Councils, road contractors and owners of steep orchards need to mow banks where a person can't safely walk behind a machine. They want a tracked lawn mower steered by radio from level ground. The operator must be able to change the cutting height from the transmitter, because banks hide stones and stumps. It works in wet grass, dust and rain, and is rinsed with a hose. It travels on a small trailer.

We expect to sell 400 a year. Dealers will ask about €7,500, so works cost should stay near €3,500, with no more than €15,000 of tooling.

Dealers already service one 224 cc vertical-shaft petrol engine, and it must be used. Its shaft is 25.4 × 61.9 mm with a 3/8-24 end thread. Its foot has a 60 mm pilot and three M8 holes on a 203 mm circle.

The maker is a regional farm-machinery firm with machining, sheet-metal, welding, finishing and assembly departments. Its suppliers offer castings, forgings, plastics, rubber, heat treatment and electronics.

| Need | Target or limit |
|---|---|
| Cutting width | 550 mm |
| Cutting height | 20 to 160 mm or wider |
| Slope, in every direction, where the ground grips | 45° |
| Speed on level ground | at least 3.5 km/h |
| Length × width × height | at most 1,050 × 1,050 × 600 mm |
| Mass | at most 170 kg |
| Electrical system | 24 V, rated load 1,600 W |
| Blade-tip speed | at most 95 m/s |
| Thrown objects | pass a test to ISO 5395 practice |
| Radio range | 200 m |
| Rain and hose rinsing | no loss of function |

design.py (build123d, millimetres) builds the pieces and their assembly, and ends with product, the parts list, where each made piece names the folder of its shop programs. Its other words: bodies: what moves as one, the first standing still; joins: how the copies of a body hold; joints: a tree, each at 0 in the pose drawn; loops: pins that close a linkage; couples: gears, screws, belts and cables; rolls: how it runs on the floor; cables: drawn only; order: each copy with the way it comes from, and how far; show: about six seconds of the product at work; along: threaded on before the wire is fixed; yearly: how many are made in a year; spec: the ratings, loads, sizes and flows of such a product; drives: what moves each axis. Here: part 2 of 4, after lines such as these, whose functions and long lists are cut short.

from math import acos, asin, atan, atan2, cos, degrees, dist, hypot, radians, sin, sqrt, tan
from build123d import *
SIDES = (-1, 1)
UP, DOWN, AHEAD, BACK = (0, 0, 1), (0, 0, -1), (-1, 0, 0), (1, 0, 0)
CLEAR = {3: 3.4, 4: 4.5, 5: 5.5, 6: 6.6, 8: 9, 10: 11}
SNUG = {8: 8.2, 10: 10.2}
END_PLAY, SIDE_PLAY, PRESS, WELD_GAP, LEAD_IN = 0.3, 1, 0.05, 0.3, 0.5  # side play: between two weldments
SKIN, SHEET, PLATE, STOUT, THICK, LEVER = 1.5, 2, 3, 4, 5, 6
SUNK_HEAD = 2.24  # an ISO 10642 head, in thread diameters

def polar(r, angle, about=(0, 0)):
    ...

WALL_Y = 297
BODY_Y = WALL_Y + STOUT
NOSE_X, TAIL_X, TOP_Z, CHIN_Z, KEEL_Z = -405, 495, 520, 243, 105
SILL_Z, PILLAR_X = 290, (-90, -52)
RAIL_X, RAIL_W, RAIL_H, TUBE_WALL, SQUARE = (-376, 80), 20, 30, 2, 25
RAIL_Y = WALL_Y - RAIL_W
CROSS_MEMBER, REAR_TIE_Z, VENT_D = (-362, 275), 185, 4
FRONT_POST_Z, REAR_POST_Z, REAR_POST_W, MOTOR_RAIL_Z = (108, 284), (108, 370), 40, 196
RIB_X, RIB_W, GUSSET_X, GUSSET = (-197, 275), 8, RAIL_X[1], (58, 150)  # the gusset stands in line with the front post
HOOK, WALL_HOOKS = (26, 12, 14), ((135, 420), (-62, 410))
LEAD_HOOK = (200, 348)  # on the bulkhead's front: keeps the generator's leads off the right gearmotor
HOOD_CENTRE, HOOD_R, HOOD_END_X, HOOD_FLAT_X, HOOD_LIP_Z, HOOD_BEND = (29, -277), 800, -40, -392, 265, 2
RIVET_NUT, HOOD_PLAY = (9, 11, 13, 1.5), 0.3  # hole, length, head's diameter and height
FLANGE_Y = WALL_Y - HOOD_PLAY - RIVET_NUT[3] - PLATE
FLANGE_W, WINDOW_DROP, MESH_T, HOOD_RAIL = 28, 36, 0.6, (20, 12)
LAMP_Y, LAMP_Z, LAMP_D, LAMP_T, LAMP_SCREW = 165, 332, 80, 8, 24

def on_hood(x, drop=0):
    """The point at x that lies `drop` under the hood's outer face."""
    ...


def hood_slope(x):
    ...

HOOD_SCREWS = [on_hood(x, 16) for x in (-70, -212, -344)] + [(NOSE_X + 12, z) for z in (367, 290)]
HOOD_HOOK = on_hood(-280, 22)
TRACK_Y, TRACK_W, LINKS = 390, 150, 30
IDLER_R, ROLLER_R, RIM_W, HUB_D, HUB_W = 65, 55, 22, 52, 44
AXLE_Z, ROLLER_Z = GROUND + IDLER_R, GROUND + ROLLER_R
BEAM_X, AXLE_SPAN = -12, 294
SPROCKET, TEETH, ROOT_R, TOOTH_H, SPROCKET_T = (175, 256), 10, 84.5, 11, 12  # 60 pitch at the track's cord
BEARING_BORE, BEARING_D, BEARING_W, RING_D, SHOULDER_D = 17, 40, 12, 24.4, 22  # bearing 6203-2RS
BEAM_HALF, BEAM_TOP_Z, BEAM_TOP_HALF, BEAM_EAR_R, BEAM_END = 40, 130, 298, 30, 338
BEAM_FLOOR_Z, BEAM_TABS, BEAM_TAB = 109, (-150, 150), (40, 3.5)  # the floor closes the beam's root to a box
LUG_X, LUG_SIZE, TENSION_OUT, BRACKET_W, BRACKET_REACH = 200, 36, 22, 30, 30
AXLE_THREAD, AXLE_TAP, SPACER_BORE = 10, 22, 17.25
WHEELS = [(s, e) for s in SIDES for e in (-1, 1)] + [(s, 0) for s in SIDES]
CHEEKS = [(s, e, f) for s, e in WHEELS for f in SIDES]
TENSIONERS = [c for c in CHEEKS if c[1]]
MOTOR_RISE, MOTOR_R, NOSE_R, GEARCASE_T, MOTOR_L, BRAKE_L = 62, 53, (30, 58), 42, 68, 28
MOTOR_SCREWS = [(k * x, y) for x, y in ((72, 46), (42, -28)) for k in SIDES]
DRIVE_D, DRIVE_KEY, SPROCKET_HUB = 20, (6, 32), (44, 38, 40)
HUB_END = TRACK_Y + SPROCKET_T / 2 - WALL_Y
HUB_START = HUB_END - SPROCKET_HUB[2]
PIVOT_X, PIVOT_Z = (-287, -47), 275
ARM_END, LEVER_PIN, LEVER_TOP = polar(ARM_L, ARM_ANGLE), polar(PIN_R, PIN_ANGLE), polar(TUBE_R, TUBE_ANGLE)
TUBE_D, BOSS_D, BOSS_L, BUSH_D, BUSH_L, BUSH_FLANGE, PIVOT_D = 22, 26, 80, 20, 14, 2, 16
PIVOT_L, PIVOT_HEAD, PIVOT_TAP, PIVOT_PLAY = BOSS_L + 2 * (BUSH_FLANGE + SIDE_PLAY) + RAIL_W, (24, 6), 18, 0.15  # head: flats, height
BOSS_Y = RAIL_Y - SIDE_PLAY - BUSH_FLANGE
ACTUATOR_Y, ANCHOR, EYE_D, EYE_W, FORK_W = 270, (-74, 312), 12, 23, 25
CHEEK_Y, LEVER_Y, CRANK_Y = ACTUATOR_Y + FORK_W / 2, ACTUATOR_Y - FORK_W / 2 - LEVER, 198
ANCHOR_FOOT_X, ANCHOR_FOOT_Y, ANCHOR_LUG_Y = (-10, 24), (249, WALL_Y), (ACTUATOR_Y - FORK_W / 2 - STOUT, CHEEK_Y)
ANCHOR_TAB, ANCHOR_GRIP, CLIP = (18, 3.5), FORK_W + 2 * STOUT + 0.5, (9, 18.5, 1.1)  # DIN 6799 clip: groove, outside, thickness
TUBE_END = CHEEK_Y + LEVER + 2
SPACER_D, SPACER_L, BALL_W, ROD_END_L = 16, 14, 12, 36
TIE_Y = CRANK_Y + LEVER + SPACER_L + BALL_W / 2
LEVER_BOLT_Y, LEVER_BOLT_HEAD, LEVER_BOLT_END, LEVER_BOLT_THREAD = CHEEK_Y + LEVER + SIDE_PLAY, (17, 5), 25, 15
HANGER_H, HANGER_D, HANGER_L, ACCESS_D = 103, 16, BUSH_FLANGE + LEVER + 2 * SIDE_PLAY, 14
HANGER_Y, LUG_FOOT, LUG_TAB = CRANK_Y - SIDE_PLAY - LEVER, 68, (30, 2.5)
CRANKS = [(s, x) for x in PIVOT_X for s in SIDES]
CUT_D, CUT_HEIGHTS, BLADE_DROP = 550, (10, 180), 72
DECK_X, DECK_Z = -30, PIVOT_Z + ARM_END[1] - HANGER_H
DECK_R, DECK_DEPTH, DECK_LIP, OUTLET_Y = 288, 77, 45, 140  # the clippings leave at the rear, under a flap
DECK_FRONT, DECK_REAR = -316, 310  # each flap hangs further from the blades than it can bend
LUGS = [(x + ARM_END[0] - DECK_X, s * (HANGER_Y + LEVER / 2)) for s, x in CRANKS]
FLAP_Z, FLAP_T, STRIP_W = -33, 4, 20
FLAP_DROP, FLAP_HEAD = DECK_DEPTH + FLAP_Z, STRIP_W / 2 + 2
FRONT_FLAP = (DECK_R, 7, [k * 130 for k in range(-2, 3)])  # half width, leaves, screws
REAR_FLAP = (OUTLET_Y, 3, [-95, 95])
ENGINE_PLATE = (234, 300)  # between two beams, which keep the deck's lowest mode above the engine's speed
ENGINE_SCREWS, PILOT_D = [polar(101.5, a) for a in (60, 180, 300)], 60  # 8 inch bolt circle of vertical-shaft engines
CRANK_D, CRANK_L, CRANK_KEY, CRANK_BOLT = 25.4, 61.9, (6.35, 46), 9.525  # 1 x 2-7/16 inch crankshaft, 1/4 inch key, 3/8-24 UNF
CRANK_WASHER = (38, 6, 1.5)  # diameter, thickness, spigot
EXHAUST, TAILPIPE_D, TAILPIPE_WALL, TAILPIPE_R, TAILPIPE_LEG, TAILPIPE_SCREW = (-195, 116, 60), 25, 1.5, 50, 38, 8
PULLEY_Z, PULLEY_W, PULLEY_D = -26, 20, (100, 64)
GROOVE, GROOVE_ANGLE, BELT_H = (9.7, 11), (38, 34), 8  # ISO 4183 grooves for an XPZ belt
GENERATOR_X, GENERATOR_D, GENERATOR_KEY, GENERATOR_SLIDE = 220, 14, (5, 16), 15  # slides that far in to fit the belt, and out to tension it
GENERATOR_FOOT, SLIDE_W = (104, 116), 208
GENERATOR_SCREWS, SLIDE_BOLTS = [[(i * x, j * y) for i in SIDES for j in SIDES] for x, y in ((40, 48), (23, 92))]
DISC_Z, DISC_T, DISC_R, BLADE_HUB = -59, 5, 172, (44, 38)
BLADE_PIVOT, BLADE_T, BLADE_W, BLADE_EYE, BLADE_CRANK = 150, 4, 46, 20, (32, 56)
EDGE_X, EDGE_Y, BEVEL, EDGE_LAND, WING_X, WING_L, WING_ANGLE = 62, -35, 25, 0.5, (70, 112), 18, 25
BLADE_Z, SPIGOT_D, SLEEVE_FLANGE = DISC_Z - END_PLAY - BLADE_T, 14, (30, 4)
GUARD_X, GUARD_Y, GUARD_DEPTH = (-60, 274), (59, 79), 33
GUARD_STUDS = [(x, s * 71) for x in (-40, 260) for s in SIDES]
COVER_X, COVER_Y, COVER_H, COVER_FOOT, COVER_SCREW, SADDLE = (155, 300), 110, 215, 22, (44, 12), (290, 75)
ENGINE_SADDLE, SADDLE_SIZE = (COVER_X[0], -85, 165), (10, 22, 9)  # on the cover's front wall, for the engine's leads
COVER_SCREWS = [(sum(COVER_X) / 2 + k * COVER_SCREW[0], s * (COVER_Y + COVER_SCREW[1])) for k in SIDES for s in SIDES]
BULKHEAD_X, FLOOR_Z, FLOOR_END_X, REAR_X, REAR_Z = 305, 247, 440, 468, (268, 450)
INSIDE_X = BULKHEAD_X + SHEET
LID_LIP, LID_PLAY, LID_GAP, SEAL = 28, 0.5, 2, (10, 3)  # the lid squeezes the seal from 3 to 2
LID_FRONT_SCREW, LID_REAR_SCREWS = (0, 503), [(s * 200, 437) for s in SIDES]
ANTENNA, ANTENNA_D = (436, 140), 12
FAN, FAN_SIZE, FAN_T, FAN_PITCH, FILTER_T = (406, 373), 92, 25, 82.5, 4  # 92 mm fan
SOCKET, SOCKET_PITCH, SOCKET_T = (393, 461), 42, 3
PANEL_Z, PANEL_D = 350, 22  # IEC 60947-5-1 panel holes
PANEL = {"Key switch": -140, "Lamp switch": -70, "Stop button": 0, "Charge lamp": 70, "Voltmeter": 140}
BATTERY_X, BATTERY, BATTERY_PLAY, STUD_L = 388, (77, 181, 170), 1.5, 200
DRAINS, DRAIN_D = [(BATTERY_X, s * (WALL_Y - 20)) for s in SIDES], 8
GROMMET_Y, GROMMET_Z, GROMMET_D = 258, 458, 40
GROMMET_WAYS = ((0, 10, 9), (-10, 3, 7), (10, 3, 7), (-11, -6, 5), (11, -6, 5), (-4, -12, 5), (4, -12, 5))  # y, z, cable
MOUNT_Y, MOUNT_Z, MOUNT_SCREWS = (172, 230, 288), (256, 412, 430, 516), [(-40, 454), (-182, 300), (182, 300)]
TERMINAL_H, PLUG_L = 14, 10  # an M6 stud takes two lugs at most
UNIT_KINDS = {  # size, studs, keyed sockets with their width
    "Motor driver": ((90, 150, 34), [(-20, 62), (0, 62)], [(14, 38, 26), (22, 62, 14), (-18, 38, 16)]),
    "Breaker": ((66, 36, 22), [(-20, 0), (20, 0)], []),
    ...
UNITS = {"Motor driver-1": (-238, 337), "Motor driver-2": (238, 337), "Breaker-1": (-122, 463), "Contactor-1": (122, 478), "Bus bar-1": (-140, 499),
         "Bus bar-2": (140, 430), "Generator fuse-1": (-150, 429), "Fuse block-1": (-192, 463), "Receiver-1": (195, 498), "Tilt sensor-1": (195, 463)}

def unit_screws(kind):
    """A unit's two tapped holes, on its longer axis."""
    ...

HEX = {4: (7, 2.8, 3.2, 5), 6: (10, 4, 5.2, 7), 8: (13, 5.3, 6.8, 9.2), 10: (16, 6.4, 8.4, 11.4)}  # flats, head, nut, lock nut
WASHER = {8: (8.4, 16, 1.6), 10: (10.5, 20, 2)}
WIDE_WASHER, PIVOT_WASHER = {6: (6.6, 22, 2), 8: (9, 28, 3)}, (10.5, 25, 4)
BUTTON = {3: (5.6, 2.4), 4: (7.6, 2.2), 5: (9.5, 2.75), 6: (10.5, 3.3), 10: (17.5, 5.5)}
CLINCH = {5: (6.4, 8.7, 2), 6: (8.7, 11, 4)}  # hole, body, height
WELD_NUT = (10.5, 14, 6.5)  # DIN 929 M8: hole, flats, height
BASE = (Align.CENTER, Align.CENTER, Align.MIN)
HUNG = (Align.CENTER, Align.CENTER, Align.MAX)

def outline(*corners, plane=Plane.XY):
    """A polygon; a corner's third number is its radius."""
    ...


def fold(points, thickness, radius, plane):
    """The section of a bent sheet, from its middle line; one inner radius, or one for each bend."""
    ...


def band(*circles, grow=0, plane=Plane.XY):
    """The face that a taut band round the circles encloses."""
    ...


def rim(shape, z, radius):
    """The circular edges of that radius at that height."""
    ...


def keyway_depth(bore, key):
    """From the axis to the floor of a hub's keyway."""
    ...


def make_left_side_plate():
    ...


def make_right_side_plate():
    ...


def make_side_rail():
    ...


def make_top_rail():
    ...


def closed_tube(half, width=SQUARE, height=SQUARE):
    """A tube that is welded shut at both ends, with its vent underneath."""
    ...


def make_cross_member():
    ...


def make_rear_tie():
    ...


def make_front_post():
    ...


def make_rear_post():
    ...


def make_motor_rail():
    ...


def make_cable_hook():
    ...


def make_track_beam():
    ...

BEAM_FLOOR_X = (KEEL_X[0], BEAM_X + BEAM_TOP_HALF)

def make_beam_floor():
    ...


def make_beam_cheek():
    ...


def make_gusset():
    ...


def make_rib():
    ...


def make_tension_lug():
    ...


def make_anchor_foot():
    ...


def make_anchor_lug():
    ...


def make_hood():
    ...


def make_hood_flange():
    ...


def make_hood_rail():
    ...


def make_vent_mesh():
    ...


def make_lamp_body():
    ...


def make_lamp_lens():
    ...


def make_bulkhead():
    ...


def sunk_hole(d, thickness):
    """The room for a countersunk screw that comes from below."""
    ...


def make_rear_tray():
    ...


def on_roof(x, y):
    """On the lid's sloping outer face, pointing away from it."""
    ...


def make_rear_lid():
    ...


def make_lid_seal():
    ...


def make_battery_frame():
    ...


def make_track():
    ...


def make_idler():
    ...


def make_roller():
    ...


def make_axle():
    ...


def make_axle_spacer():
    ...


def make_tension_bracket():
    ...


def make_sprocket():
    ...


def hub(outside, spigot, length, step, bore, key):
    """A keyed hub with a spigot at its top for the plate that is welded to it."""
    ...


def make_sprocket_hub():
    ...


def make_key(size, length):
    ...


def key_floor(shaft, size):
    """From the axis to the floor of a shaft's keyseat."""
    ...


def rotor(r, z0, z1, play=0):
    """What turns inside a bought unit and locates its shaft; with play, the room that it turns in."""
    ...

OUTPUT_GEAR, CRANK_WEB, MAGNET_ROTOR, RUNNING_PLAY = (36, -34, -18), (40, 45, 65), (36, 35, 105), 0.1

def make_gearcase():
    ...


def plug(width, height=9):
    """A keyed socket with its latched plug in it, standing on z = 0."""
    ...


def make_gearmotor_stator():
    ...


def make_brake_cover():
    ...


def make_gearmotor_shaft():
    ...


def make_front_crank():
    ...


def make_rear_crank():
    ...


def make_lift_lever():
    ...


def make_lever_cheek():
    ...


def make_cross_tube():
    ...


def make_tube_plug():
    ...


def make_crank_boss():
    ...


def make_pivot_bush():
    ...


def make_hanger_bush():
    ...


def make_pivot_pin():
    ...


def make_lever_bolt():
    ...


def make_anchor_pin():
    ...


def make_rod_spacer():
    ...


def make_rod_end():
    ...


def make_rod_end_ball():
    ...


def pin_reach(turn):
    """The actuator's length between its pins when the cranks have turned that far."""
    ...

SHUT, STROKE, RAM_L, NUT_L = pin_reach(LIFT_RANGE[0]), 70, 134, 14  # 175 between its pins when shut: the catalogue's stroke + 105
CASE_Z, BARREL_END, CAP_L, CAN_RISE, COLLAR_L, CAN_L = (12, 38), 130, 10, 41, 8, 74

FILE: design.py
def make_actuator_case():
    with BuildPart() as part:
        extrude(band(((0, 0), 20), ((0, CAN_RISE), 20), plane=Plane.XY.offset(CASE_Z[0])), CASE_Z[1] - CASE_Z[0], dir=UP)
        fillet(part.faces().sort_by(Axis.Z)[0].edges(), 3)
        with BuildSketch(Plane.XY.offset(CASE_Z[1])):
            RectangleRounded(36, 38, 11)
        extrude(amount=BARREL_END - CASE_Z[1])
        with Locations((0, CAN_RISE, CASE_Z[1])):
            Cylinder(20, COLLAR_L, align=BASE)
        with Locations(Plane((0, CAN_RISE, CASE_Z[0]), BACK, DOWN)):
            add(plug(14))
        with BuildSketch(Plane.YZ):
            Circle(10)
            Rectangle(20, CASE_Z[0] + 1, align=(Align.CENTER, Align.MIN))
            Circle(EYE_D / 2, mode=Mode.SUBTRACT)
        extrude(amount=EYE_W / 2, both=True)
        with Locations((0, 0, SHUT - RAM_L)):
            Cylinder(12.05, STROKE + NUT_L, align=BASE, mode=Mode.SUBTRACT)
            Cylinder(10.05, BARREL_END, align=BASE, mode=Mode.SUBTRACT)
    return part.part


def make_actuator_motor():
    with BuildPart() as part:
        Cylinder(19, CAN_L, align=BASE)
        fillet(rim(part, CAN_L, 19), 3)
        with Locations((0, 0, CAN_L - 7)):  # the end cap's seam, bearing boss and two screw heads
            add(make_ring(37, 40, 1), mode=Mode.SUBTRACT)
        Cylinder(6, CAN_L + 3, align=BASE)
        with PolarLocations(12, 2):
            Cylinder(2.5, CAN_L + 1.5, align=BASE)
    return part.part


def make_actuator_cap():
    with BuildPart() as part:
        with BuildSketch():
            RectangleRounded(36, 38, 14)
            Circle(10.05, mode=Mode.SUBTRACT)
        extrude(amount=CAP_L)
    return part.part


def make_actuator_ram():
    with BuildPart() as part:
        Cylinder(10, RAM_L, align=HUNG)
        with Locations((0, 0, -RAM_L)):
            Cylinder(12, NUT_L, align=BASE)
        Cylinder(10.5, EYE_W, rotation=(0, 90, 0))
        Cylinder(EYE_D / 2, FORK_W, rotation=(0, 90, 0), mode=Mode.SUBTRACT)
    return part.part


# ---------------------------------------------------------------- deck and cutter

TAILPIPE_END = (EXHAUST[0] - TAILPIPE_LEG - TAILPIPE_R, EXHAUST[1])


def make_deck_top():
    middle = PLATE / 2
    front, rear = DECK_FRONT + middle, DECK_REAR - middle
    with BuildPart() as part:
        extrude(fold([(front, -DECK_LIP), (front, -middle), (0, -middle)], PLATE, PLATE, Plane.XZ), DECK_R, both=True)
        extrude(fold([(0, -middle), (rear, -middle), (rear, -DECK_LIP)], PLATE, PLATE, Plane.XZ), OUTLET_Y, both=True)
        with BuildSketch():
            Circle(DECK_R)
            Rectangle(DECK_R - 3 * PLATE, 2 * DECK_R, align=(Align.MIN, Align.CENTER), mode=Mode.INTERSECT)
        extrude(amount=PLATE, dir=DOWN)
        with BuildSketch():
            with Locations((GENERATOR_X, 0)):
                SlotCenterToCenter(2 * GENERATOR_SLIDE, 24)
                with Locations(*SLIDE_BOLTS):
                    Circle(WELD_NUT[0] / 2)
            with Locations(*LUGS):
                Rectangle(LUG_TAB[0] + WELD_GAP, LEVER + WELD_GAP)
            for spots, d in (([(0, 0)], PILOT_D + 0.5), (ENGINE_SCREWS, CLEAR[8]), (GUARD_STUDS, 6), (COVER_SCREWS, CLINCH[6][0]), ([TAILPIPE_END], TAILPIPE_D + 4)):
                with Locations(*spots):
                    Circle(d / 2)
        extrude(amount=-PLATE, mode=Mode.SUBTRACT)
        for x, (_, _, screws) in ((front, FRONT_FLAP), (rear, REAR_FLAP)):
            with BuildSketch(Plane.YZ.offset(x)):
                with Locations(*[(y, FLAP_Z) for y in screws]):
                    Circle(CLEAR[6] / 2)
            extrude(amount=middle, both=True, mode=Mode.SUBTRACT)
    return part.part


def make_deck_skirt():
    r, tail, bend = DECK_R - PLATE / 2, PLATE / 2 - OUTLET_Y, 1.5 * PLATE
    angle = degrees(asin((tail - bend) / (r + bend)))
    knee = polar(r + bend, angle)
    with BuildPart() as part:  # the left side; turned over, it is the right
        with BuildSketch():
            with BuildLine():
                Line((DECK_FRONT + 2 * PLATE, -r), (0, -r))
                CenterArc((0, 0), r, -90, 90 + angle)
                CenterArc(knee, bend, 180 + angle, -90 - angle)
                Line((knee[0], tail), (DECK_REAR - 2 * PLATE, tail))
            trace(line_width=PLATE)
        extrude(amount=(DECK_DEPTH - PLATE) / 2, both=True)
    return part.part


def make_deck_lug():
    with BuildPart() as part:
        with BuildSketch():
            add(outline((-LUG_FOOT / 2, -HANGER_H), (LUG_FOOT / 2, -HANGER_H), (14, 16, 14), (-14, 16, 14)))
            with Locations((0, -HANGER_H)):
                Rectangle(LUG_TAB[0], 2 * LUG_TAB[1])
        extrude(amount=LEVER, dir=UP)
        Hole(WELD_NUT[0] / 2)
    return part.part


def make_deck_beam():
    return closed_tube(HANGER_Y)


def make_engine_plate():
    with BuildPart() as part:
        with BuildSketch():
            RectangleRounded(*ENGINE_PLATE, 5)
        extrude(amount=THICK)
        Hole(PILOT_D / 2 + 0.25)
        with Locations(*ENGINE_SCREWS):
            Hole(CLEAR[8] / 2)
    return part.part


def make_generator_slide():
    with BuildPart() as part:  # clamped from above, so the belt is tensioned with only the cover off
        with BuildSketch():
            RectangleRounded(GENERATOR_FOOT[0], SLIDE_W, 8)
            Circle(11, mode=Mode.SUBTRACT)
            with Locations(*SLIDE_BOLTS):
                SlotCenterToCenter(2 * GENERATOR_SLIDE, CLEAR[8], mode=Mode.SUBTRACT)
        extrude(amount=THICK)
        with Locations(*GENERATOR_SCREWS):
            add(sunk_hole(6, THICK), mode=Mode.SUBTRACT)
    return part.part


def slits(half, leaves):
    return [(2 * k / leaves - 1) * half for k in range(1, leaves)]


def flap(half, leaves, screws):
    with BuildPart() as part:
        with BuildSketch():
            add(outline((-half, -FLAP_DROP, 4), (half, -FLAP_DROP, 4), (half, FLAP_HEAD), (-half, FLAP_HEAD)))
            with Locations(*[(y, -FLAP_DROP) for y in slits(half, leaves)]):
                SlotOverall(2 * (FLAP_DROP - FLAP_HEAD), FLAP_T, rotation=90, mode=Mode.SUBTRACT)
            with Locations(*[(y, 0) for y in screws]):
                Circle(CLEAR[6] / 2, mode=Mode.SUBTRACT)
        extrude(amount=FLAP_T)
    return part.part


def strip(half, screws):
    with BuildPart() as part:
        with BuildSketch():
            RectangleRounded(2 * half, STRIP_W, 3)
            with Locations(*[(y, 0) for y in screws]):
                Circle(CLEAR[6] / 2, mode=Mode.SUBTRACT)
        extrude(amount=PLATE)
    return part.part


def make_flap():
    return flap(*FRONT_FLAP)


def make_rear_flap():
    return flap(*REAR_FLAP)


def make_flap_strip():
    return strip(FRONT_FLAP[0], FRONT_FLAP[2])


def make_rear_strip():
    return strip(REAR_FLAP[0], REAR_FLAP[2])


def make_belt_guard():
    (wall, edge), middle, relief = GUARD_Y, SHEET / 2, 3 * SHEET
    top, floor, ends = -middle, middle - GUARD_DEPTH, (GUARD_X[0] + middle, GUARD_X[1] - middle)
    with BuildPart() as part:  # a box, shut against the deck; the reliefs at its corners drain it
        extrude(fold([(-edge, top), (-wall, top), (-wall, floor), (wall, floor), (wall, top), (edge, top)], SHEET, SHEET, Plane.YZ.offset(GUARD_X[0])), GUARD_X[1] - GUARD_X[0], dir=BACK)
        with Locations(*[(x, 0, -GUARD_DEPTH) for x in GUARD_X]):
            Box(2 * relief, 2 * edge, 2 * relief, mode=Mode.SUBTRACT)
        extrude(fold([(ends[0], top), (ends[0], floor), (ends[1], floor), (ends[1], top)], SHEET, SHEET, Plane.XZ), wall + middle - relief, both=True)
        with Locations(*[(x, 0, top) for x in ends]):
            Box(SHEET, 2 * (wall - middle - 0.4), GUARD_DEPTH - relief - middle, align=HUNG)
        Hole(BLADE_HUB[0] / 2 + 1.5)
        with Locations(*GUARD_STUDS):
            Hole(CLEAR[6] / 2)
    return part.part


def make_tailpipe():
    reach = TAILPIPE_LEG + TAILPIPE_R
    with BuildPart() as part:  # leads the exhaust down through the deck, where the blades' draught thins it
        with BuildLine():
            FilletPolyline((0, 0, 0), (-reach, 0, 0), (-reach, 0, -reach), radius=TAILPIPE_R)
        with BuildSketch(Plane.YZ):
            Circle(TAILPIPE_D / 2)
            Circle(TAILPIPE_D / 2 - TAILPIPE_WALL, mode=Mode.SUBTRACT)
        sweep()
        with Locations((-TAILPIPE_SCREW, 0, 0)):
            Cylinder(CLEAR[4] / 2, TAILPIPE_D, align=BASE, mode=Mode.SUBTRACT)
    return part.part


def make_cable_saddle():
    with BuildPart() as part:  # the leads to the deck are tied to it, which keeps their pull off the terminals
        Box(*SADDLE_SIZE, align=HUNG)
        Cylinder(2, 8, align=HUNG, mode=Mode.SUBTRACT)
        with Locations((0, 0, -5)), GridLocations(0, 13, 1, 2):
            Box(SADDLE_SIZE[0], 5, 2, mode=Mode.SUBTRACT)
    return part.part


def make_generator_cover():
    front, top = COVER_X[0] + SKIN / 2, COVER_H - SKIN / 2
    with BuildPart() as part:
        extrude(fold([(front, THICK + 2), (front, top), (COVER_X[1], top)], SKIN, HOOD_BEND, Plane.XZ), COVER_Y - SKIN, both=True)
        with Locations((*SADDLE, top), Plane((front, *ENGINE_SADDLE[1:]), z_dir=BACK)):
            Cylinder(CLEAR[4] / 2, SKIN, mode=Mode.SUBTRACT)
    return part.part


def make_cover_side():
    middle, half = SKIN / 2, (COVER_X[1] - COVER_X[0]) / 2
    face = outline((-half, -1), (half, -1), (half, COVER_H, HOOD_BEND + SKIN), (-half, COVER_H, HOOD_BEND + SKIN), plane=Plane.XZ)
    with BuildPart() as part:
        extrude(fold([(COVER_FOOT, middle), (-middle, middle), (-middle, COVER_H + 1)], SKIN, HOOD_BEND, Plane.YZ), half + 1, both=True)
        extrude(face, COVER_FOOT + 1, both=True, mode=Mode.INTERSECT)
        with Locations((0, COVER_SCREW[1])), GridLocations(2 * COVER_SCREW[0], 0, 2, 1):
            Cylinder(CLEAR[6] / 2, 2 * SKIN, mode=Mode.SUBTRACT)
        with BuildSketch(Plane.XZ):  # cooling slots
            with Locations((0, 70)), GridLocations(14, 0, 8, 1):
                SlotOverall(60, 6, rotation=90)
        extrude(amount=SKIN, both=True, mode=Mode.SUBTRACT)
    return part.part


def pulley(outside, angle, bore, key):
    top, depth = GROOVE
    r, middle, foot = outside / 2, PULLEY_W / 2, top / 2 - depth * tan(radians(angle / 2))
    with BuildPart() as part:
        Cylinder(r, PULLEY_W, align=BASE)
        Hole(bore / 2)
        chamfer(part.edges().filter_by(GeomType.CIRCLE), LEAD_IN)
        revolve(outline((r, middle - top / 2), (r, middle + top / 2), (r - depth, middle + foot), (r - depth, middle - foot), plane=Plane.XZ), Axis.Z, mode=Mode.SUBTRACT)
        Box(keyway_depth(bore, key), key, PULLEY_W, align=(Align.MIN, Align.CENTER, Align.MIN), mode=Mode.SUBTRACT)
    return part.part


def make_engine_pulley():
    return pulley(PULLEY_D[0], GROOVE_ANGLE[0], CRANK_D, CRANK_KEY[0])


def make_generator_pulley():
    return pulley(PULLEY_D[1], GROOVE_ANGLE[1], GENERATOR_D, GENERATOR_KEY[0])


def make_belt():
    top, deep = GROOVE[0] / 2, BELT_H
    foot = top - deep * tan(radians(GROOVE_ANGLE[0] / 2))
    wheels = (((0, 0), PULLEY_D[0] / 2), ((GENERATOR_X, 0), PULLEY_D[1] / 2))
    with BuildPart() as part:
        extrude(band(*wheels), top, both=True)
        loft([band(*wheels, grow=grow, plane=Plane.XY.offset(z)) for grow, z in ((0, -top), (-deep, -foot), (-deep, foot), (0, top))], ruled=True, mode=Mode.SUBTRACT)
    return part.part


def make_blade_hub():
    return hub(*BLADE_HUB, PULLEY_Z - DISC_Z, DISC_T, CRANK_D, CRANK_KEY[0])


def make_blade_disc():
    with BuildPart() as part:
        with BuildSketch():
            Circle(DISC_R)
            Circle((BLADE_HUB[1] + WELD_GAP) / 2, mode=Mode.SUBTRACT)
            with PolarLocations(BLADE_PIVOT, 2):
                Circle(SPIGOT_D / 2, mode=Mode.SUBTRACT)
            with PolarLocations(105, 6, 30):
                Circle(30, mode=Mode.SUBTRACT)
        extrude(amount=DISC_T)
    return part.part


BLADE_L, BLADE_SET = CUT_D / 2 - BLADE_PIVOT, BLADE_DROP + BLADE_Z


def blade_blank():
    half, middle, (knee, heel) = BLADE_W / 2, BLADE_T / 2, BLADE_CRANK
    level, stub, root = middle - BLADE_SET, half + 3, half + 6
    with BuildPart() as part:
        extrude(fold([(-half, middle), (knee, middle), (heel, level), (BLADE_L, level)], BLADE_T, 2 * BLADE_T, Plane.XZ), -EDGE_Y, both=True)
        with BuildSketch():
            add(outline((0, -half), (EDGE_X, -half, 10), (EDGE_X + 10, EDGE_Y, 5), (BLADE_L, EDGE_Y), (BLADE_L, half),
                        (WING_X[1], half, 2.5), (WING_X[1], stub), (WING_X[0], stub), (WING_X[0], half, 2.5), (0, half)))
            Circle(half)
            Circle(BLADE_L, mode=Mode.INTERSECT)
            Circle(BLADE_EYE / 2, mode=Mode.SUBTRACT)
        extrude(amount=2 * BLADE_SET, both=True, mode=Mode.INTERSECT)
        wing = [(half, level), (root, level), polar(WING_L, WING_ANGLE, (root, level))]  # lifts the grass and throws the clippings
        extrude(fold(wing, BLADE_T, 2 * BLADE_T, Plane.YZ.offset(WING_X[0])), WING_X[1] - WING_X[0], dir=BACK)
    return part.part


def make_blade():
    land, top = EDGE_LAND - BLADE_SET, BLADE_T - BLADE_SET
    bevel = outline((EDGE_Y, land), (EDGE_Y, top), (EDGE_Y + (top - land) / tan(radians(BEVEL)), top), plane=Plane.YZ.offset(EDGE_X))
    with BuildPart() as part:
        add(blade_blank())
        extrude(bevel, BLADE_L, dir=BACK, mode=Mode.SUBTRACT)
    return part.part


SLEEVE_L = SLEEVE_FLANGE[1] + BLADE_T + 2 * END_PLAY


def make_blade_sleeve():
    (flange, height), spigot, head, bore = SLEEVE_FLANGE, (SPIGOT_D - 0.15) / 2, SUNK_HEAD * 5, SNUG[10] / 2
    with BuildPart() as part:  # its spigot takes the blade's pull in the disc, and its flange hides the screw's head above the cut
        Cylinder(flange / 2, height, align=BASE)
        Cylinder((BLADE_EYE - 0.3) / 2, SLEEVE_L, align=BASE)
        Cylinder(spigot, SLEEVE_L + DISC_T - 0.5, align=BASE)
        chamfer(rim(part, 0, flange / 2) + rim(part, SLEEVE_L + DISC_T - 0.5, spigot), LEAD_IN)
        Hole(bore)
        Cone(head, bore, head - bore, align=BASE, mode=Mode.SUBTRACT)
    return part.part


def make_crank_washer():
    (outside, thickness, spigot), r = CRANK_WASHER, CRANK_D / 2 - 0.1
    with BuildPart() as part:  # bridges the hub's bore under the bolt's 30 kN, and stays clear of the shaft's end
        Cylinder(outside / 2, thickness, align=HUNG)
        Cylinder(r, spigot, align=BASE)
        chamfer(rim(part, spigot, r) + rim(part, -thickness, outside / 2), LEAD_IN)
        Hole(5)
    return part.part


FUEL_CAP, RECOIL_R, ENGINE_H, CASE_H, STARTER = (108, 72), 76, 245, 128, (62, -92)
STARTER_STUDS, ENGINE_PLUG = [(STARTER[0] + k * 10, STARTER[1] - 38, 84) for k in SIDES], (STARTER[0], STARTER[1] - 29, 50)


def make_engine_block():
    with BuildPart() as part:
        Cylinder(114, 20, align=BASE)
        Cylinder(88, CASE_H, align=BASE)
        Cylinder(PILOT_D / 2, THICK, align=HUNG)
        with Locations((-140, 0, 76)):  # cylinder, fins and valve cover
            Box(130, 72, 68)
            with GridLocations(11, 0, 9, 1):
                Box(4, 104, 96)
        with BuildSketch(Plane.YZ.offset(-205)):
            with Locations((0, 76)):
                RectangleRounded(84, 80, 16)
        extrude(amount=-22, taper=12)
        with Locations((-58, -108, 104)):  # carburettor with its float bowl and inlet pipe
            Box(44, 72, 34)
            with Locations((0, -20, -12)):
                Cylinder(21, 34, align=HUNG)
            with Locations((0, -26, 17)):
                Cylinder(7, 16, align=BASE)
        with Locations((*STARTER, 30)):  # starter motor with its two studs, and the socket for solenoid and magneto
            Cylinder(30, CASE_H - 30, align=BASE)
        with Locations(*STARTER_STUDS):
            Cylinder(3, TERMINAL_H, rotation=(90, 0, 0), align=HUNG)
        with Locations(Plane(ENGINE_PLUG, BACK, (0, -1, 0))):
            add(plug(16))
        with Locations((20, 98, 20)):  # oil filler
            Cylinder(11, CASE_H - 20, align=BASE)
        with Locations((0, 0, -THICK)):
            Cylinder(15.05, CRANK_WEB[2], align=BASE, mode=Mode.SUBTRACT)
        add(rotor(*CRANK_WEB, RUNNING_PLAY), mode=Mode.SUBTRACT)
        with Locations(*ENGINE_SCREWS):
            Cylinder(4, 20, align=BASE, mode=Mode.SUBTRACT)
    return part.part


def make_engine_cowl():
    with BuildPart() as part:
        loft([band(((-nose, 0), r_nose), ((10, 0), r), plane=Plane.XY.offset(z))
              for z, nose, r_nose, r in ((CASE_H, 140, 64, 112), (175, 136, 62, 112), (205, 80, 52, 100))], ruled=True)
        with Locations((0, 0, 200)):  # recoil starter with its air slots
            Cone(RECOIL_R + 10, RECOIL_R, ENGINE_H - 200, align=BASE)
        with Locations((0, 0, ENGINE_H)), PolarLocations(54, 18):
            Box(32, 7, 12, mode=Mode.SUBTRACT)
        with Locations((0, 0, ENGINE_H)):
            Cylinder(30, 1.5, mode=Mode.SUBTRACT)
        extrude(outline((40, -62, 10), (146, -62, 24), (146, 120, 30), (40, 120, 20), plane=Plane.XY.offset(CASE_H)), 88)  # fuel tank
        with Locations((*FUEL_CAP, CASE_H + 88)):
            Cylinder(18, 14, align=BASE)
            with Locations((0, 0, 14)):
                Cylinder(26, 18, align=BASE)
        extrude(outline((-190, -160, 18), (-82, -160, 10), (-82, -56), (-190, -56, 10), plane=Plane.XY.offset(62)), 104)  # air filter
        with Locations((30, -96, 224)):  # starter handle
            Cylinder(5, 40, rotation=(90, 0, 0))
            with Locations((0, -22, 0)):
                Cylinder(9, 70, rotation=(0, 90, 0))
    return part.part


def make_muffler():
    with BuildPart() as part:
        with Locations((-138, 108, 76)):
            Box(110, 80, 96)
        fillet(part.edges(), 14)
        with Locations((-140, 62, 76)):
            Cylinder(16, 20, rotation=(90, 0, 0))
        with Locations(EXHAUST):  # outlet, with a tapped hole for the tailpipe's screw
            Cylinder(TAILPIPE_D / 2 - TAILPIPE_WALL - 0.15, 32, rotation=(0, 90, 0))
            Cylinder(7.5, 32, rotation=(0, 90, 0), mode=Mode.SUBTRACT)
            with Locations((-TAILPIPE_SCREW, 0, 0)):
                Cylinder(2, TAILPIPE_D / 2, align=BASE, mode=Mode.SUBTRACT)
    return part.part


SHAFT_SHOULDER = PULLEY_Z + PULLEY_W - THICK  # engine and generator are measured from their feet
CRANK_KEY_Z = (SHAFT_SHOULDER - CRANK_L) / 2


def make_crankshaft():
    with BuildPart() as part:
        add(rotor(*CRANK_WEB))
        add(rotor(15, SHAFT_SHOULDER, CRANK_WEB[1]))
        with Locations((0, 0, -CRANK_L)):
            Cylinder(CRANK_D / 2 - 0.01, CRANK_L, align=BASE)
            Cylinder(CRANK_BOLT / 2, 32, align=BASE, mode=Mode.SUBTRACT)
        with Locations((key_floor(CRANK_D, CRANK_KEY[0]), 0, CRANK_KEY_Z)):
            add(make_key(*CRANK_KEY), mode=Mode.SUBTRACT)
    return part.part


GENERATOR_H, GENERATOR_END = 150, SHAFT_SHOULDER - PULLEY_W + 1
GENERATOR_PLUGS = ((-10, 34), (20, 12))  # output; charge lamp


def make_generator():
    with BuildPart() as part:
        with BuildSketch():
            RectangleRounded(*GENERATOR_FOOT, 10)
        extrude(amount=18)
        Cylinder(54, GENERATOR_H - 24, align=BASE)
        with PolarLocations(55, 20), Locations((0, 0, 70)):
            Box(10, 4, 84)
        with Locations((0, 0, GENERATOR_H - 24)):  # rectifier and regulator
            Box(70, 60, 24, align=BASE)
        for y, width in GENERATOR_PLUGS:
            with Locations(Plane.YZ.offset(35)), Locations((y, GENERATOR_H - 12)):
                add(plug(width, 14))
        Cylinder(9.05, MAGNET_ROTOR[1], align=BASE, mode=Mode.SUBTRACT)
        add(rotor(*MAGNET_ROTOR, RUNNING_PLAY), mode=Mode.SUBTRACT)
        with Locations(*GENERATOR_SCREWS):
            Cylinder(3, 16, align=BASE, mode=Mode.SUBTRACT)
    return part.part


def make_generator_shaft():
    with BuildPart() as part:
        add(rotor(*MAGNET_ROTOR))
        add(rotor(9, SHAFT_SHOULDER, MAGNET_ROTOR[1]))
        with Locations((0, 0, GENERATOR_END)):
            Cylinder(GENERATOR_D / 2 - 0.01, PULLEY_W, align=BASE)
            Cylinder(3, 16, align=BASE, mode=Mode.SUBTRACT)
        with Locations((key_floor(GENERATOR_D, GENERATOR_KEY[0]), 0, SHAFT_SHOULDER - PULLEY_W / 2)):
            add(make_key(*GENERATOR_KEY), mode=Mode.SUBTRACT)
    return part.part


# ---------------------------------------------------------------- bought electrical parts

POST, POST_H = (27, 70), 8


def make_battery():
    with BuildPart() as part:
        Box(*BATTERY, align=BASE)
        fillet(part.edges().filter_by(Axis.Z), 4)
        with Locations(*[(POST[0], s * POST[1], BATTERY[2]) for s in SIDES]):
            Cylinder(6, POST_H, align=BASE)
    return part.part


def wall_unit(kind):
    """A unit that two M4 screws draw against the mounting plate, with its studs and sockets facing the rear."""
    size, studs, sockets = UNIT_KINDS[kind]
    with BuildPart() as part:
        Box(*size, align=BASE)
        fillet(part.edges().filter_by(Axis.Z), 3)
        for spot in studs:
            with Locations((*spot, size[2])):
                Cylinder(3, TERMINAL_H, align=BASE)
                add(hex_prism(HEX[6][0], TERMINAL_H - 3))
        for x, y, width in sockets:
            with Locations((x, y, size[2])):
                add(plug(width))
        with Locations(*unit_screws(kind)):
            Cylinder(2, 9, align=BASE, mode=Mode.SUBTRACT)
    return part.part


def make_motor_driver():
    _, height, depth = UNIT_KINDS["Motor driver"][0]
    with BuildPart() as part:
        add(wall_unit("Motor driver"))
        with Locations((0, 50 - height / 2, depth)), GridLocations(10, 0, 8, 1):  # fins
            Box(5, 100, 12, mode=Mode.SUBTRACT)
    return part.part


def make_breaker():
    with BuildPart() as part:
        add(wall_unit("Breaker"))
        with Locations((0, 0, UNIT_KINDS["Breaker"][0][2])):  # its lever
            Box(10, 24, 8, align=BASE)
    return part.part


def make_antenna():
    with BuildPart() as part:
        Cone(23, 20, 15, align=BASE)
        fillet(rim(part, 15, 20), 5)
        Cylinder(ANTENNA_D / 2, 12, align=HUNG)
    return part.part


PANEL_DEPTH = 36


def panel_device(head_d, head_h):
    """A switch or lamp with an M22 x 1 barrel; the panel's face is at z = 0."""
    with BuildPart() as part:
        Cylinder(14.5, 4, align=BASE)
        Cylinder(min(head_d / 2, 9), head_h, align=BASE)
        with Locations((0, 0, head_h)):
            Cylinder(head_d / 2, min(10, head_h - 4), align=HUNG)
        fillet(rim(part, head_h, head_d / 2), 1.5)
        Cylinder(PANEL_D / 2, 14, align=HUNG)
        Cylinder(PANEL_D / 2 - 1.5, PANEL_DEPTH, align=HUNG)
    return part.part


def make_fan():
    with BuildPart() as part:
        with BuildSketch():
            RectangleRounded(FAN_SIZE, FAN_SIZE, 5)
            Circle(FAN_SIZE / 2 - 2, mode=Mode.SUBTRACT)
            Circle(18)
            with PolarLocations(31, 7):
                Rectangle(28, 3)
            with GridLocations(FAN_PITCH, FAN_PITCH, 2, 2):
                Circle(CLEAR[4] / 2, mode=Mode.SUBTRACT)
        extrude(amount=FAN_T)
    return part.part


def make_fan_filter():
    with BuildPart() as part:
        with BuildSketch():
            RectangleRounded(FAN_SIZE + 4, FAN_SIZE + 4, 4)
            with GridLocations(FAN_PITCH, FAN_PITCH, 2, 2):
                Circle(CLEAR[4] / 2, mode=Mode.SUBTRACT)
            with GridLocations(38, 4, 2, 18):
                Rectangle(35, 1.5, mode=Mode.SUBTRACT)
        extrude(amount=FILTER_T)
    return part.part


def make_charging_socket():
    with BuildPart() as part:
        with BuildSketch():
            for k in SIDES:
                add(band(((0, 0), 16), ((k * SOCKET_PITCH / 2, 0), 7)))
            with GridLocations(SOCKET_PITCH, 0, 2, 1):
                Circle(CLEAR[4] / 2, mode=Mode.SUBTRACT)
        extrude(amount=SOCKET_T, dir=UP)
        with BuildSketch():  # dust flap
            RectangleRounded(31, 28, 6)
        extrude(amount=8)
        Cylinder(PANEL_D / 2, 26, align=HUNG)
    return part.part


def make_grommet():
    r = GROMMET_D / 2
    with BuildPart() as part:
        revolve(outline((0, -2.5), (r + 3, -2.5, 1), (r + 3, 0), (r, 0), (r, SHEET), (r + 0.8, SHEET), (r - 1, SHEET + 3), (0, SHEET + 3), plane=Plane.XZ), Axis.Z)
        for y, z, d in GROMMET_WAYS:
            with Locations((y, z)):
                Hole(d / 2 + 0.2)
            with PolarLocations(hypot(y, z), 1, degrees(atan2(z, y))):  # slit to the rim, so that it closes round finished leads
                Box(r, 0.4, r, align=(Align.MIN, Align.CENTER, Align.CENTER), mode=Mode.SUBTRACT)
    return part.part


# ---------------------------------------------------------------- standard parts

def hex_prism(flats, height, bore=0):
    with BuildPart() as part:
        with BuildSketch():
            RegularPolygon(flats / 2, 6, major_radius=False)
        extrude(amount=height)
        corner, bevel = flats * 0.58, flats * 0.05
        revolve(outline((bore / 2, 0), (corner, 0), (corner, height - bevel), (flats / 2 - 0.1, height), (bore / 2, height), plane=Plane.XZ), Axis.Z, mode=Mode.INTERSECT)
    return part.part


def make_hex_bolt(d, length):
    with BuildPart() as part:
        add(hex_prism(*HEX.get(d, (14.3, 6))[:2]))
        Cylinder(d / 2, length, align=HUNG)
        chamfer(rim(part, -length, d / 2), 0.6)
    return part.part


def socket_screw(d, length, head_d, head_h, crown):
    with BuildPart() as part:
        Cylinder(head_d / 2, head_h, align=BASE)
        fillet(rim(part, head_h, head_d / 2), crown)
        Cylinder(d / 2, length, align=HUNG)
        with BuildSketch(Plane.XY.offset(head_h)):
            RegularPolygon(head_d / 4.4, 6, major_radius=False)
        extrude(amount=-0.55 * head_h, mode=Mode.SUBTRACT)
    return part.part


def make_cap_screw(d, length):
    return socket_screw(d, length, HEX[d][0], d, d / 10)


def make_button_screw(d, length):
    return socket_screw(d, length, *BUTTON[d], min(0.8 * BUTTON[d][1], BUTTON[d][0] / 4.5))


def make_sunk_screw(d, length):
    head = SUNK_HEAD * d / 2
    with BuildPart() as part:
        Cone(d / 2, head, head - d / 2, align=HUNG)
        Cylinder(d / 2, length, align=HUNG)
        with BuildSketch():
            RegularPolygon(0.3 * d, 6, major_radius=False)
        extrude(amount=-0.36 * d, mode=Mode.SUBTRACT)
    return part.part


def make_weld_nut():
    hole, flats, height = WELD_NUT
    with BuildPart() as part:
        add(hex_prism(flats, height))
        Cylinder(hole / 2 - 0.05, 0.9, align=HUNG)
        Hole(4)
    return part.part


def make_clip():
    groove, outside, thickness = CLIP
    with BuildPart() as part:
        add(make_ring(groove, outside, thickness))
        Box(outside, 0.85 * groove, thickness, align=(Align.MIN, Align.CENTER, Align.MIN), mode=Mode.SUBTRACT)
    return part.part


def make_rivet_nut():
    hole, length, head, height = RIVET_NUT
    with BuildPart() as part:  # without the bulge that setting raises behind the sheet
        Cylinder(head / 2, height, align=BASE)
        chamfer(rim(part, height, head / 2), 1)
        Cylinder(hole / 2, length, align=HUNG)
        Hole(3)
    return part.part


def make_drain_valve():
    r = DRAIN_D / 2
    with BuildPart() as part:  # its lips let water out, and none in; drawn shut
        revolve(outline((0, SHEET + 1), (r + 2, SHEET + 1), (r + 2, SHEET), (r, SHEET), (r, 0), (r + 0.7, 0), (r - 2, -8), (0, -8), plane=Plane.XZ), Axis.Z)
        with Locations((0, 0, -3)):
            Cylinder(r - 2, SHEET + 4, align=BASE, mode=Mode.SUBTRACT)
    return part.part


def make_clinch_stud(d, length):
    with BuildPart() as part:
        Cylinder(d / 2, length, align=BASE)
    return part.part


def make_nut(d):
    return hex_prism(HEX[d][0], HEX[d][2], d)


def make_lock_nut(d):
    flats, _, body, height = HEX[d]
    with BuildPart() as part:
        add(hex_prism(flats, body, d))
        with Locations((0, 0, body)):
            Cone(0.47 * flats, 0.4 * flats, height - body, align=BASE)
        Hole(d / 2)
    return part.part


def make_ring(bore, outside, height):
    with BuildPart() as part:
        Cylinder(outside / 2, height, align=BASE)
        Hole(bore / 2)
    return part.part


def make_stud(d, length):
    with BuildPart() as part:
        Cylinder(d / 2, length, align=HUNG)
    return part.part

def make_clinch_nut(d):
    hole, body, height = CLINCH[d]
    with BuildPart() as part:
        Cylinder(body / 2, height, align=BASE)
        Cylinder(hole / 2, 0.9, align=HUNG)
        Hole(d / 2)
    return part.part


# ---------------------------------------------------------------- places

def aim(at, z, x=None):
    """A place at a point, with the piece's z along one direction and its x along another."""
    return Location(Plane(at, x or (BACK if abs(z[0]) < 0.5 else (0, 1, 0)), z))


def xyz(spot, y):
    return spot[0], y, spot[1]


def across(s, spot, y, way=1):
    """At (x, z) and y from the centre on side s; the piece's z points outward, or inward with way = -1."""
    return aim((spot[0], s * y, spot[1]), (0, s * way, 0), (-s * way, 0, 0))


def upright(s, spot, y, thickness):
    """A flat piece drawn in x and z that fills y to y + thickness on side s."""
    return aim((spot[0], s * y + (thickness if s > 0 else 0), spot[1]), (0, -1, 0))


def athwart(s, x, y, z, thickness, way=1):
    """A flat piece that stands across the machine, centred on x, and reaches outward from y (inward with way = -1)."""
    return aim((x - s * way * thickness / 2, s * y, z), (s * way, 0, 0), (0, s * way, 0))


def axle(e):
    return BEAM_X + e * AXLE_SPAN, AXLE_Z if e else ROLLER_Z


def on_cheek(s, e, f, out):
    """On a wheel's axis, `out` beyond the beam's outer (f = 1) or inner (f = -1) face, pointing away from it."""
    x, z = axle(e)
    return aim((x, s * (TRACK_Y + f * (BEAM_HALF + out)), z), (0, s * f, 0), (-e or 1, 0, 0))


def on_tension_bolt(s, e, f, run, way):
    """On a tension bolt, `run` from its axle toward the beam's middle."""
    return aim((axle(e)[0] - e * run, s * (TRACK_Y + f * (BEAM_HALF + TENSION_OUT)), AXLE_Z), (-e * way, 0, 0), UP)


def crank_point(x, spot):
    return x + spot[0], PIVOT_Z + spot[1]


def on_deck(x=0, y=0, z=0):
    return DECK_X + x, y, DECK_Z + z


def on_bulkhead(y, z, out=0, way=1):
    return aim((INSIDE_X + out, y, z), (way, 0, 0), (0, way, 0))


def on_mount(copy):
    return on_bulkhead(*UNITS[copy], PLATE)


def on_drive(s, out=0):
    return across(s, SPROCKET, WALL_Y + out)


HOOKS = [*[(spot, WALL_Y) for spot in WALL_HOOKS], (HOOD_HOOK, FLANGE_Y)]
RAM_PIN = crank_point(PIVOT_X[0], LEVER_PIN)
RAM_WAY = ((RAM_PIN[0] - ANCHOR[0]) / pin_reach(0), 0, (RAM_PIN[1] - ANCHOR[1]) / pin_reach(0))


def on_actuator(s, along, rise=0):
    return aim((ANCHOR[0], s * ACTUATOR_Y, ANCHOR[1]), RAM_WAY, (0, -1, 0)) * Pos(0, rise, along)


def on_tie_rod(s, x, along):
    """On a tie rod, `along` from the pin of the crank at x toward the other crank."""
    way = 1 if x == PIVOT_X[0] else -1
    px, pz = crank_point(x, LEVER_PIN)
    return aim((px + way * along, s * TIE_Y, pz), (way, 0, 0), UP)


if __name__ == "__main__":
    def copies(piece, places):
        return [place * piece for place in places]

    deck = Pos(on_deck())
    washer_10, washer_8 = make_ring(*WASHER[10]), make_ring(*WASHER[8])
    lock_6, lock_4 = make_lock_nut(6), make_lock_nut(4)
    nut_10, weld_nut = make_nut(10), make_weld_nut()
    lug_run = AXLE_SPAN - LUG_X
    blades = [Pos(on_deck()) * Rot(0, 0, turn) * Pos(BLADE_PIVOT, 0, 0) for turn in (90, 270)]
    engine, slide, generator = Pos(on_deck(z=THICK)), Pos(on_deck(GENERATOR_X)), Pos(on_deck(GENERATOR_X, 0, THICK))
    saddles = [Pos(on_deck(*SADDLE, COVER_H - SKIN)), aim(on_deck(*ENGINE_SADDLE), BACK)]
    flap_bolts = [(DECK_FRONT, y, -1) for y in FRONT_FLAP[2]] + [(DECK_REAR, y, 1) for y in REAR_FLAP[2]]
    under = Rot(180, 0, 0)
    rail_x = HOOD_END_X - 4 - HOOD_RAIL[0] / 2
    lamps = [aim((NOSE_X, s * LAMP_Y, LAMP_Z), AHEAD) for s in SIDES]
    panel = {name: aim((REAR_X, y, PANEL_Z), BACK) for name, y in PANEL.items()}
    assembly = Compound(children=[
        upright(-1, (0, 0), WALL_Y, STOUT) * make_left_side_plate(),  # Left side plate-1
        upright(1, (0, 0), WALL_Y, STOUT) * make_right_side_plate(),  # Right side plate-1
        *copies(make_side_rail(), [Pos(RAIL_X[0], s * (WALL_Y - RAIL_W / 2), PIVOT_Z) for s in SIDES]),  # Side rail
        *copies(make_top_rail(), [Pos(HOOD_END_X + 1, s * (WALL_Y - SQUARE / 2), TOP_Z - SQUARE / 2) for s in SIDES]),  # Top rail
        Pos(xyz(CROSS_MEMBER, -RAIL_Y)) * Rot(0, 0, 90) * make_cross_member(),  # Cross member-1
        Pos(BULKHEAD_X + SQUARE / 2, -WALL_Y, REAR_TIE_Z) * Rot(0, 0, 90) * make_rear_tie(),  # Rear tie-1
        *copies(make_front_post(), [Pos(RAIL_X[1] + RAIL_H / 2, s * (WALL_Y - RAIL_W / 2), FRONT_POST_Z[0]) * Rot(0, -90, 0) for s in SIDES]),  # Front post
        *copies(make_rear_post(), [Pos(BULKHEAD_X - REAR_POST_W / 2, s * (WALL_Y - RAIL_W / 2), REAR_POST_Z[0]) * Rot(0, -90, 0) for s in SIDES]),  # Rear post
        *copies(make_motor_rail(), [Pos(RAIL_X[1] + RAIL_H, s * (WALL_Y - RAIL_W / 2), MOTOR_RAIL_Z) for s in SIDES]),  # Motor rail
        *copies(make_cable_hook(), [aim(xyz(spot, s * y), UP, (0, -s, 0)) for spot, y in HOOKS for s in SIDES] + [aim((BULKHEAD_X, *LEAD_HOOK), UP, AHEAD)]),  # Cable hook
        *copies(make_track_beam(), [Pos(BEAM_X, s * TRACK_Y, AXLE_Z) * Rot(0, 0, 90 + 90 * s) for s in SIDES]),  # Track beam
        *copies(make_beam_cheek(), [upright(s, (BEAM_X, AXLE_Z), TRACK_Y - BEAM_HALF, STOUT) for s in SIDES]),  # Beam cheek
        *copies(make_beam_floor(), [Pos(sum(BEAM_FLOOR_X) / 2, s * (BODY_Y + TRACK_Y - BEAM_HALF) / 2, BEAM_FLOOR_Z) for s in SIDES]),  # Beam floor
        *copies(make_gusset(), [athwart(s, GUSSET_X, BODY_Y, BEAM_TOP_Z, STOUT) for s in SIDES]),  # Gusset
        *copies(make_rib(), [athwart(s, x, BODY_Y, BEAM_TOP_Z, STOUT) for s in SIDES for x in RIB_X]),  # Rib
        *copies(make_tension_lug(), [athwart(s, BEAM_X + e * LUG_X, TRACK_Y + f * BEAM_HALF, AXLE_Z, LEVER, f) for s, e, f in TENSIONERS]),  # Tension lug
        *copies(make_anchor_foot(), [Pos(ANCHOR[0] + sum(ANCHOR_FOOT_X) / 2, s * sum(ANCHOR_FOOT_Y) / 2, SILL_Z) * Rot(0, 0, 90 - 90 * s) for s in SIDES]),  # Anchor foot
        *copies(make_anchor_lug(), [upright(s, ANCHOR, y, STOUT) for y in ANCHOR_LUG_Y for s in SIDES]),  # Anchor lug
        on_bulkhead(0, 0, -SHEET) * make_bulkhead(),  # Bulkhead-1
        Location() * make_rear_tray(),  # Rear tray-1
        Pos(BATTERY_X, 0, FLOOR_Z + SHEET) * make_battery_frame(),  # Battery frame-1
        *copies(make_drain_valve(), [Pos(*spot, FLOOR_Z) for spot in DRAINS]),  # Drain valve
        Location() * make_rear_lid(),  # Rear lid-1
        *copies(make_lid_seal(), [Pos(0, s * (BODY_Y - SEAL[0] / 2), 0) for s in SIDES]),  # Lid seal
        on_roof(*ANTENNA) * make_antenna(),  # Antenna-1
        on_roof(*ANTENNA) * Pos(0, 0, -SHEET) * under * hex_prism(17, 4, ANTENNA_D),  # Antenna nut-1
        *copies(make_clinch_nut(5), [on_bulkhead(*LID_FRONT_SCREW)] + [aim((REAR_X - SHEET, y, z), AHEAD) for y, z in LID_REAR_SCREWS] + [on_bulkhead(y, z, PLATE) for y, z in MOUNT_SCREWS]),  # Clinch nut
        *copies(make_button_screw(5, 10), [on_bulkhead(*LID_FRONT_SCREW, -2 * SHEET - LID_PLAY, -1)] + [aim((REAR_X + LID_PLAY + SHEET, y, z), BACK) for y, z in LID_REAR_SCREWS]),  # Lid screw

        Location() * make_hood(),  # Hood-1
        *copies(make_hood_flange(), [upright(s, (0, 0), FLANGE_Y, PLATE) for s in SIDES]),  # Hood flange
        *copies(make_rivet_nut(), [across(s, spot, FLANGE_Y + PLATE) for s in SIDES for spot in HOOD_SCREWS]),  # Hood nut
        Pos(xyz(on_hood(rail_x, SKIN + 0.06), 0)) * Rot(0, -degrees(hood_slope(rail_x)), 0) * make_hood_rail(),  # Hood rail-1
        Location() * make_vent_mesh(),  # Vent mesh-1
        *copies(make_button_screw(6, 20), [across(s, spot, BODY_Y) for s in SIDES for spot in HOOD_SCREWS]),  # Hood screw
        *copies(make_lamp_body(), lamps),  # Lamp body
        *copies(make_lamp_lens(), [lamp * Pos(0, 0, LAMP_T) for lamp in lamps]),  # Lamp lens
        *copies(make_button_screw(4, 8), [lamp * Pos(k * LAMP_SCREW, 0, -SKIN) * under for lamp in lamps for k in SIDES]),  # Lamp screw

        *copies(make_track(), [Pos(0, s * TRACK_Y, 0) for s in SIDES]),  # Track
        *copies(make_idler(), [across(s, axle(e), TRACK_Y) for s, e in WHEELS if e]),  # Idler
        *copies(make_roller(), [across(s, axle(e), TRACK_Y) for s, e in WHEELS if not e]),  # Roller
        *copies(make_axle(), [across(s, axle(e), TRACK_Y) for s, e in WHEELS]),  # Axle
        *copies(make_ring(RING_D + 0.4, BEARING_D, BEARING_W), [on_cheek(*c, HUB_W / 2 - BEARING_W - BEAM_HALF) for c in CHEEKS]),  # Bearing outer ring
        *copies(make_ring(BEARING_BORE, RING_D, BEARING_W), [on_cheek(*c, HUB_W / 2 - BEARING_W - BEAM_HALF) for c in CHEEKS]),  # Bearing inner ring
        *copies(make_axle_spacer(), [on_cheek(*c, HUB_W / 2 - BEAM_HALF) for c in CHEEKS]),  # Axle spacer
        *copies(washer_10, [on_cheek(*c, STOUT if c[1] else 0) for c in CHEEKS]),  # Axle washer
        *copies(make_hex_bolt(AXLE_THREAD, 25), [on_cheek(*c, WASHER[10][2] + (STOUT if c[1] else 0)) for c in CHEEKS]),  # Axle bolt
        *copies(make_tension_bracket(), [on_cheek(*c, 0) for c in TENSIONERS]),  # Tension bracket
        *copies(make_hex_bolt(10, 100), [on_tension_bolt(*c, BRACKET_REACH - STOUT, -1) for c in TENSIONERS]),  # Tension bolt
        *copies(nut_10, [on_tension_bolt(*c, BRACKET_REACH, 1) for c in TENSIONERS]),  # Bracket nut
        *copies(nut_10, [on_tension_bolt(*c, lug_run - LEVER / 2, -1) for c in TENSIONERS]),  # Tension nut
        *copies(nut_10, [on_tension_bolt(*c, lug_run + LEVER / 2, 1) for c in TENSIONERS]),  # Jam nut

        *copies(make_gearcase(), [on_drive(s) for s in SIDES]),  # Gearmotor case
        *copies(make_gearmotor_stator(), [on_drive(s) * Pos(0, MOTOR_RISE, -GEARCASE_T) for s in SIDES]),  # Gearmotor stator
        *copies(make_brake_cover(), [on_drive(s) * Pos(0, MOTOR_RISE, -GEARCASE_T - MOTOR_L) for s in SIDES]),  # Gearmotor brake
        *copies(make_gearmotor_shaft(), [on_drive(s) for s in SIDES]),  # Gearmotor shaft
        *copies(make_hex_bolt(8, 16), [on_drive(s, STOUT) * Pos(*spot) for s in SIDES for spot in MOTOR_SCREWS]),  # Gearmotor bolt
        *copies(make_key(*DRIVE_KEY), [on_drive(s, (HUB_START + HUB_END) / 2) * Pos(key_floor(DRIVE_D, DRIVE_KEY[0]), 0) for s in SIDES]),  # Sprocket key
        *copies(make_sprocket_hub(), [on_drive(s, HUB_START) for s in SIDES]),  # Sprocket hub
        *copies(make_sprocket(), [on_drive(s, HUB_END - SPROCKET_T) for s in SIDES]),  # Sprocket
        *copies(make_ring(*WIDE_WASHER[8]), [on_drive(s, HUB_END) for s in SIDES]),  # Sprocket washer
        *copies(make_cap_screw(8, 20), [on_drive(s, HUB_END + WIDE_WASHER[8][2]) for s in SIDES]),  # Sprocket screw

        *copies(make_crank_boss(), [across(s, (x, PIVOT_Z), BOSS_Y, -1) for s, x in CRANKS]),  # Crank boss
        *copies(make_front_crank(), [upright(s, (PIVOT_X[0], PIVOT_Z), CRANK_Y, LEVER) for s in SIDES]),  # Front crank
        *copies(make_rear_crank(), [upright(s, (PIVOT_X[1], PIVOT_Z), CRANK_Y, LEVER) for s in SIDES]),  # Rear crank
        *copies(make_lift_lever(), [upright(s, (PIVOT_X[0], PIVOT_Z), LEVER_Y, LEVER) for s in SIDES]),  # Lift lever
        *copies(make_lever_cheek(), [upright(s, (PIVOT_X[0], PIVOT_Z), CHEEK_Y, LEVER) for s in SIDES]),  # Lever cheek
        across(1, crank_point(PIVOT_X[0], LEVER_TOP), 0) * make_cross_tube(),  # Cross tube-1
        *copies(make_tube_plug(), [across(s, crank_point(PIVOT_X[0], LEVER_TOP), TUBE_END) for s in SIDES]),  # Tube plug
        *copies(make_pivot_bush(), [across(s, (x, PIVOT_Z), BOSS_Y - BOSS_L / 2 + f * (BOSS_L / 2 + BUSH_FLANGE), -f) for s, x in CRANKS for f in SIDES]),  # Pivot bush
        *copies(make_pivot_pin(), [across(s, (x, PIVOT_Z), WALL_Y - PIVOT_L) for s, x in CRANKS]),  # Pivot pin
        *copies(make_ring(*PIVOT_WASHER), [across(s, (PIVOT_X[0], PIVOT_Z), BODY_Y) for s in SIDES]),  # Pivot washer
        *copies(make_cap_screw(10, 20), [across(s, (PIVOT_X[0], PIVOT_Z), BODY_Y + PIVOT_WASHER[2]) for s in SIDES]),  # Pivot screw
        *copies(make_button_screw(10, 16), [across(s, (PIVOT_X[1], PIVOT_Z), BODY_Y) for s in SIDES]),  # Rear pivot screw
        *copies(make_hanger_bush(), [across(s, crank_point(x, ARM_END), HANGER_Y + LEVER + HANGER_L, -1) for s, x in CRANKS]),  # Hanger bush
        *copies(make_cap_screw(8, 25), [across(s, crank_point(x, ARM_END), HANGER_Y + LEVER + HANGER_L) for s, x in CRANKS]),  # Hanger bolt
        *copies(weld_nut, [across(s, crank_point(x, ARM_END), HANGER_Y, -1) for s, x in CRANKS]),  # Hanger nut
        *copies(make_stud(8, STUD_L), [on_tie_rod(s, PIVOT_X[0], (PIVOT_X[1] - PIVOT_X[0] + STUD_L) / 2) for s in SIDES]),  # Tie rod
        *copies(make_rod_end(), [on_tie_rod(s, x, 0) * Rot(0, -90, 0) * Rot(90, 0, 0) for s, x in CRANKS]),  # Rod end
        *copies(make_rod_end_ball(), [across(s, crank_point(x, LEVER_PIN), TIE_Y) for s, x in CRANKS]),  # Rod end ball
        *copies(make_nut(8), [on_tie_rod(s, x, ROD_END_L) for s, x in CRANKS]),  # Tie rod nut
        *copies(make_rod_spacer(), [across(s, crank_point(x, LEVER_PIN), CRANK_Y + LEVER, -1) for s, x in CRANKS]),  # Rod spacer
        *copies(make_lever_bolt(), [across(s, RAM_PIN, LEVER_BOLT_Y, -1) for s in SIDES]),  # Lever bolt
        *copies(make_cap_screw(8, 25), [across(s, crank_point(PIVOT_X[1], LEVER_PIN), TIE_Y + BALL_W / 2) for s in SIDES]),  # Crank bolt
        *copies(make_actuator_case(), [on_actuator(s, 0) for s in SIDES]),  # Actuator case
        *copies(make_actuator_motor(), [on_actuator(s, CASE_Z[1] + COLLAR_L, CAN_RISE) for s in SIDES]),  # Actuator motor
        *copies(make_actuator_cap(), [on_actuator(s, BARREL_END) for s in SIDES]),  # Actuator cap
        *copies(make_actuator_ram(), [on_actuator(s, pin_reach(0)) for s in SIDES]),  # Actuator ram
        *copies(make_anchor_pin(), [across(s, ANCHOR, ANCHOR_LUG_Y[0]) for s in SIDES]),  # Anchor pin
        *copies(make_clip(), [aim(xyz(ANCHOR, s * (ANCHOR_LUG_Y[0] + ANCHOR_GRIP)), (0, s, 0), DOWN) for s in SIDES]),  # Anchor clip

        deck * make_deck_top(),  # Deck top-1
        *copies(make_deck_skirt(), [Pos(on_deck(z=-(DECK_DEPTH + PLATE) / 2)) * Rot(turn, 0, 0) for turn in (0, 180)]),  # Deck skirt
        *copies(make_deck_lug(), [upright(s, crank_point(x, ARM_END), HANGER_Y, LEVER) for s, x in CRANKS]),  # Deck lug
        *copies(make_deck_beam(), [Pos(on_deck(e * (ENGINE_PLATE[0] + SQUARE) / 2, -HANGER_Y, SQUARE / 2)) * Rot(0, 0, 90) for e in SIDES]),  # Deck beam
        deck * make_engine_plate(),  # Engine plate-1
        aim(on_deck(DECK_FRONT - FLAP_T, 0, FLAP_Z), BACK) * make_flap(),  # Flap-1
        aim(on_deck(DECK_FRONT - FLAP_T - PLATE, 0, FLAP_Z), BACK) * make_flap_strip(),  # Flap strip-1
        aim(on_deck(DECK_REAR, 0, FLAP_Z), BACK) * make_rear_flap(),  # Rear flap-1
        aim(on_deck(DECK_REAR + FLAP_T, 0, FLAP_Z), BACK) * make_rear_strip(),  # Rear strip-1
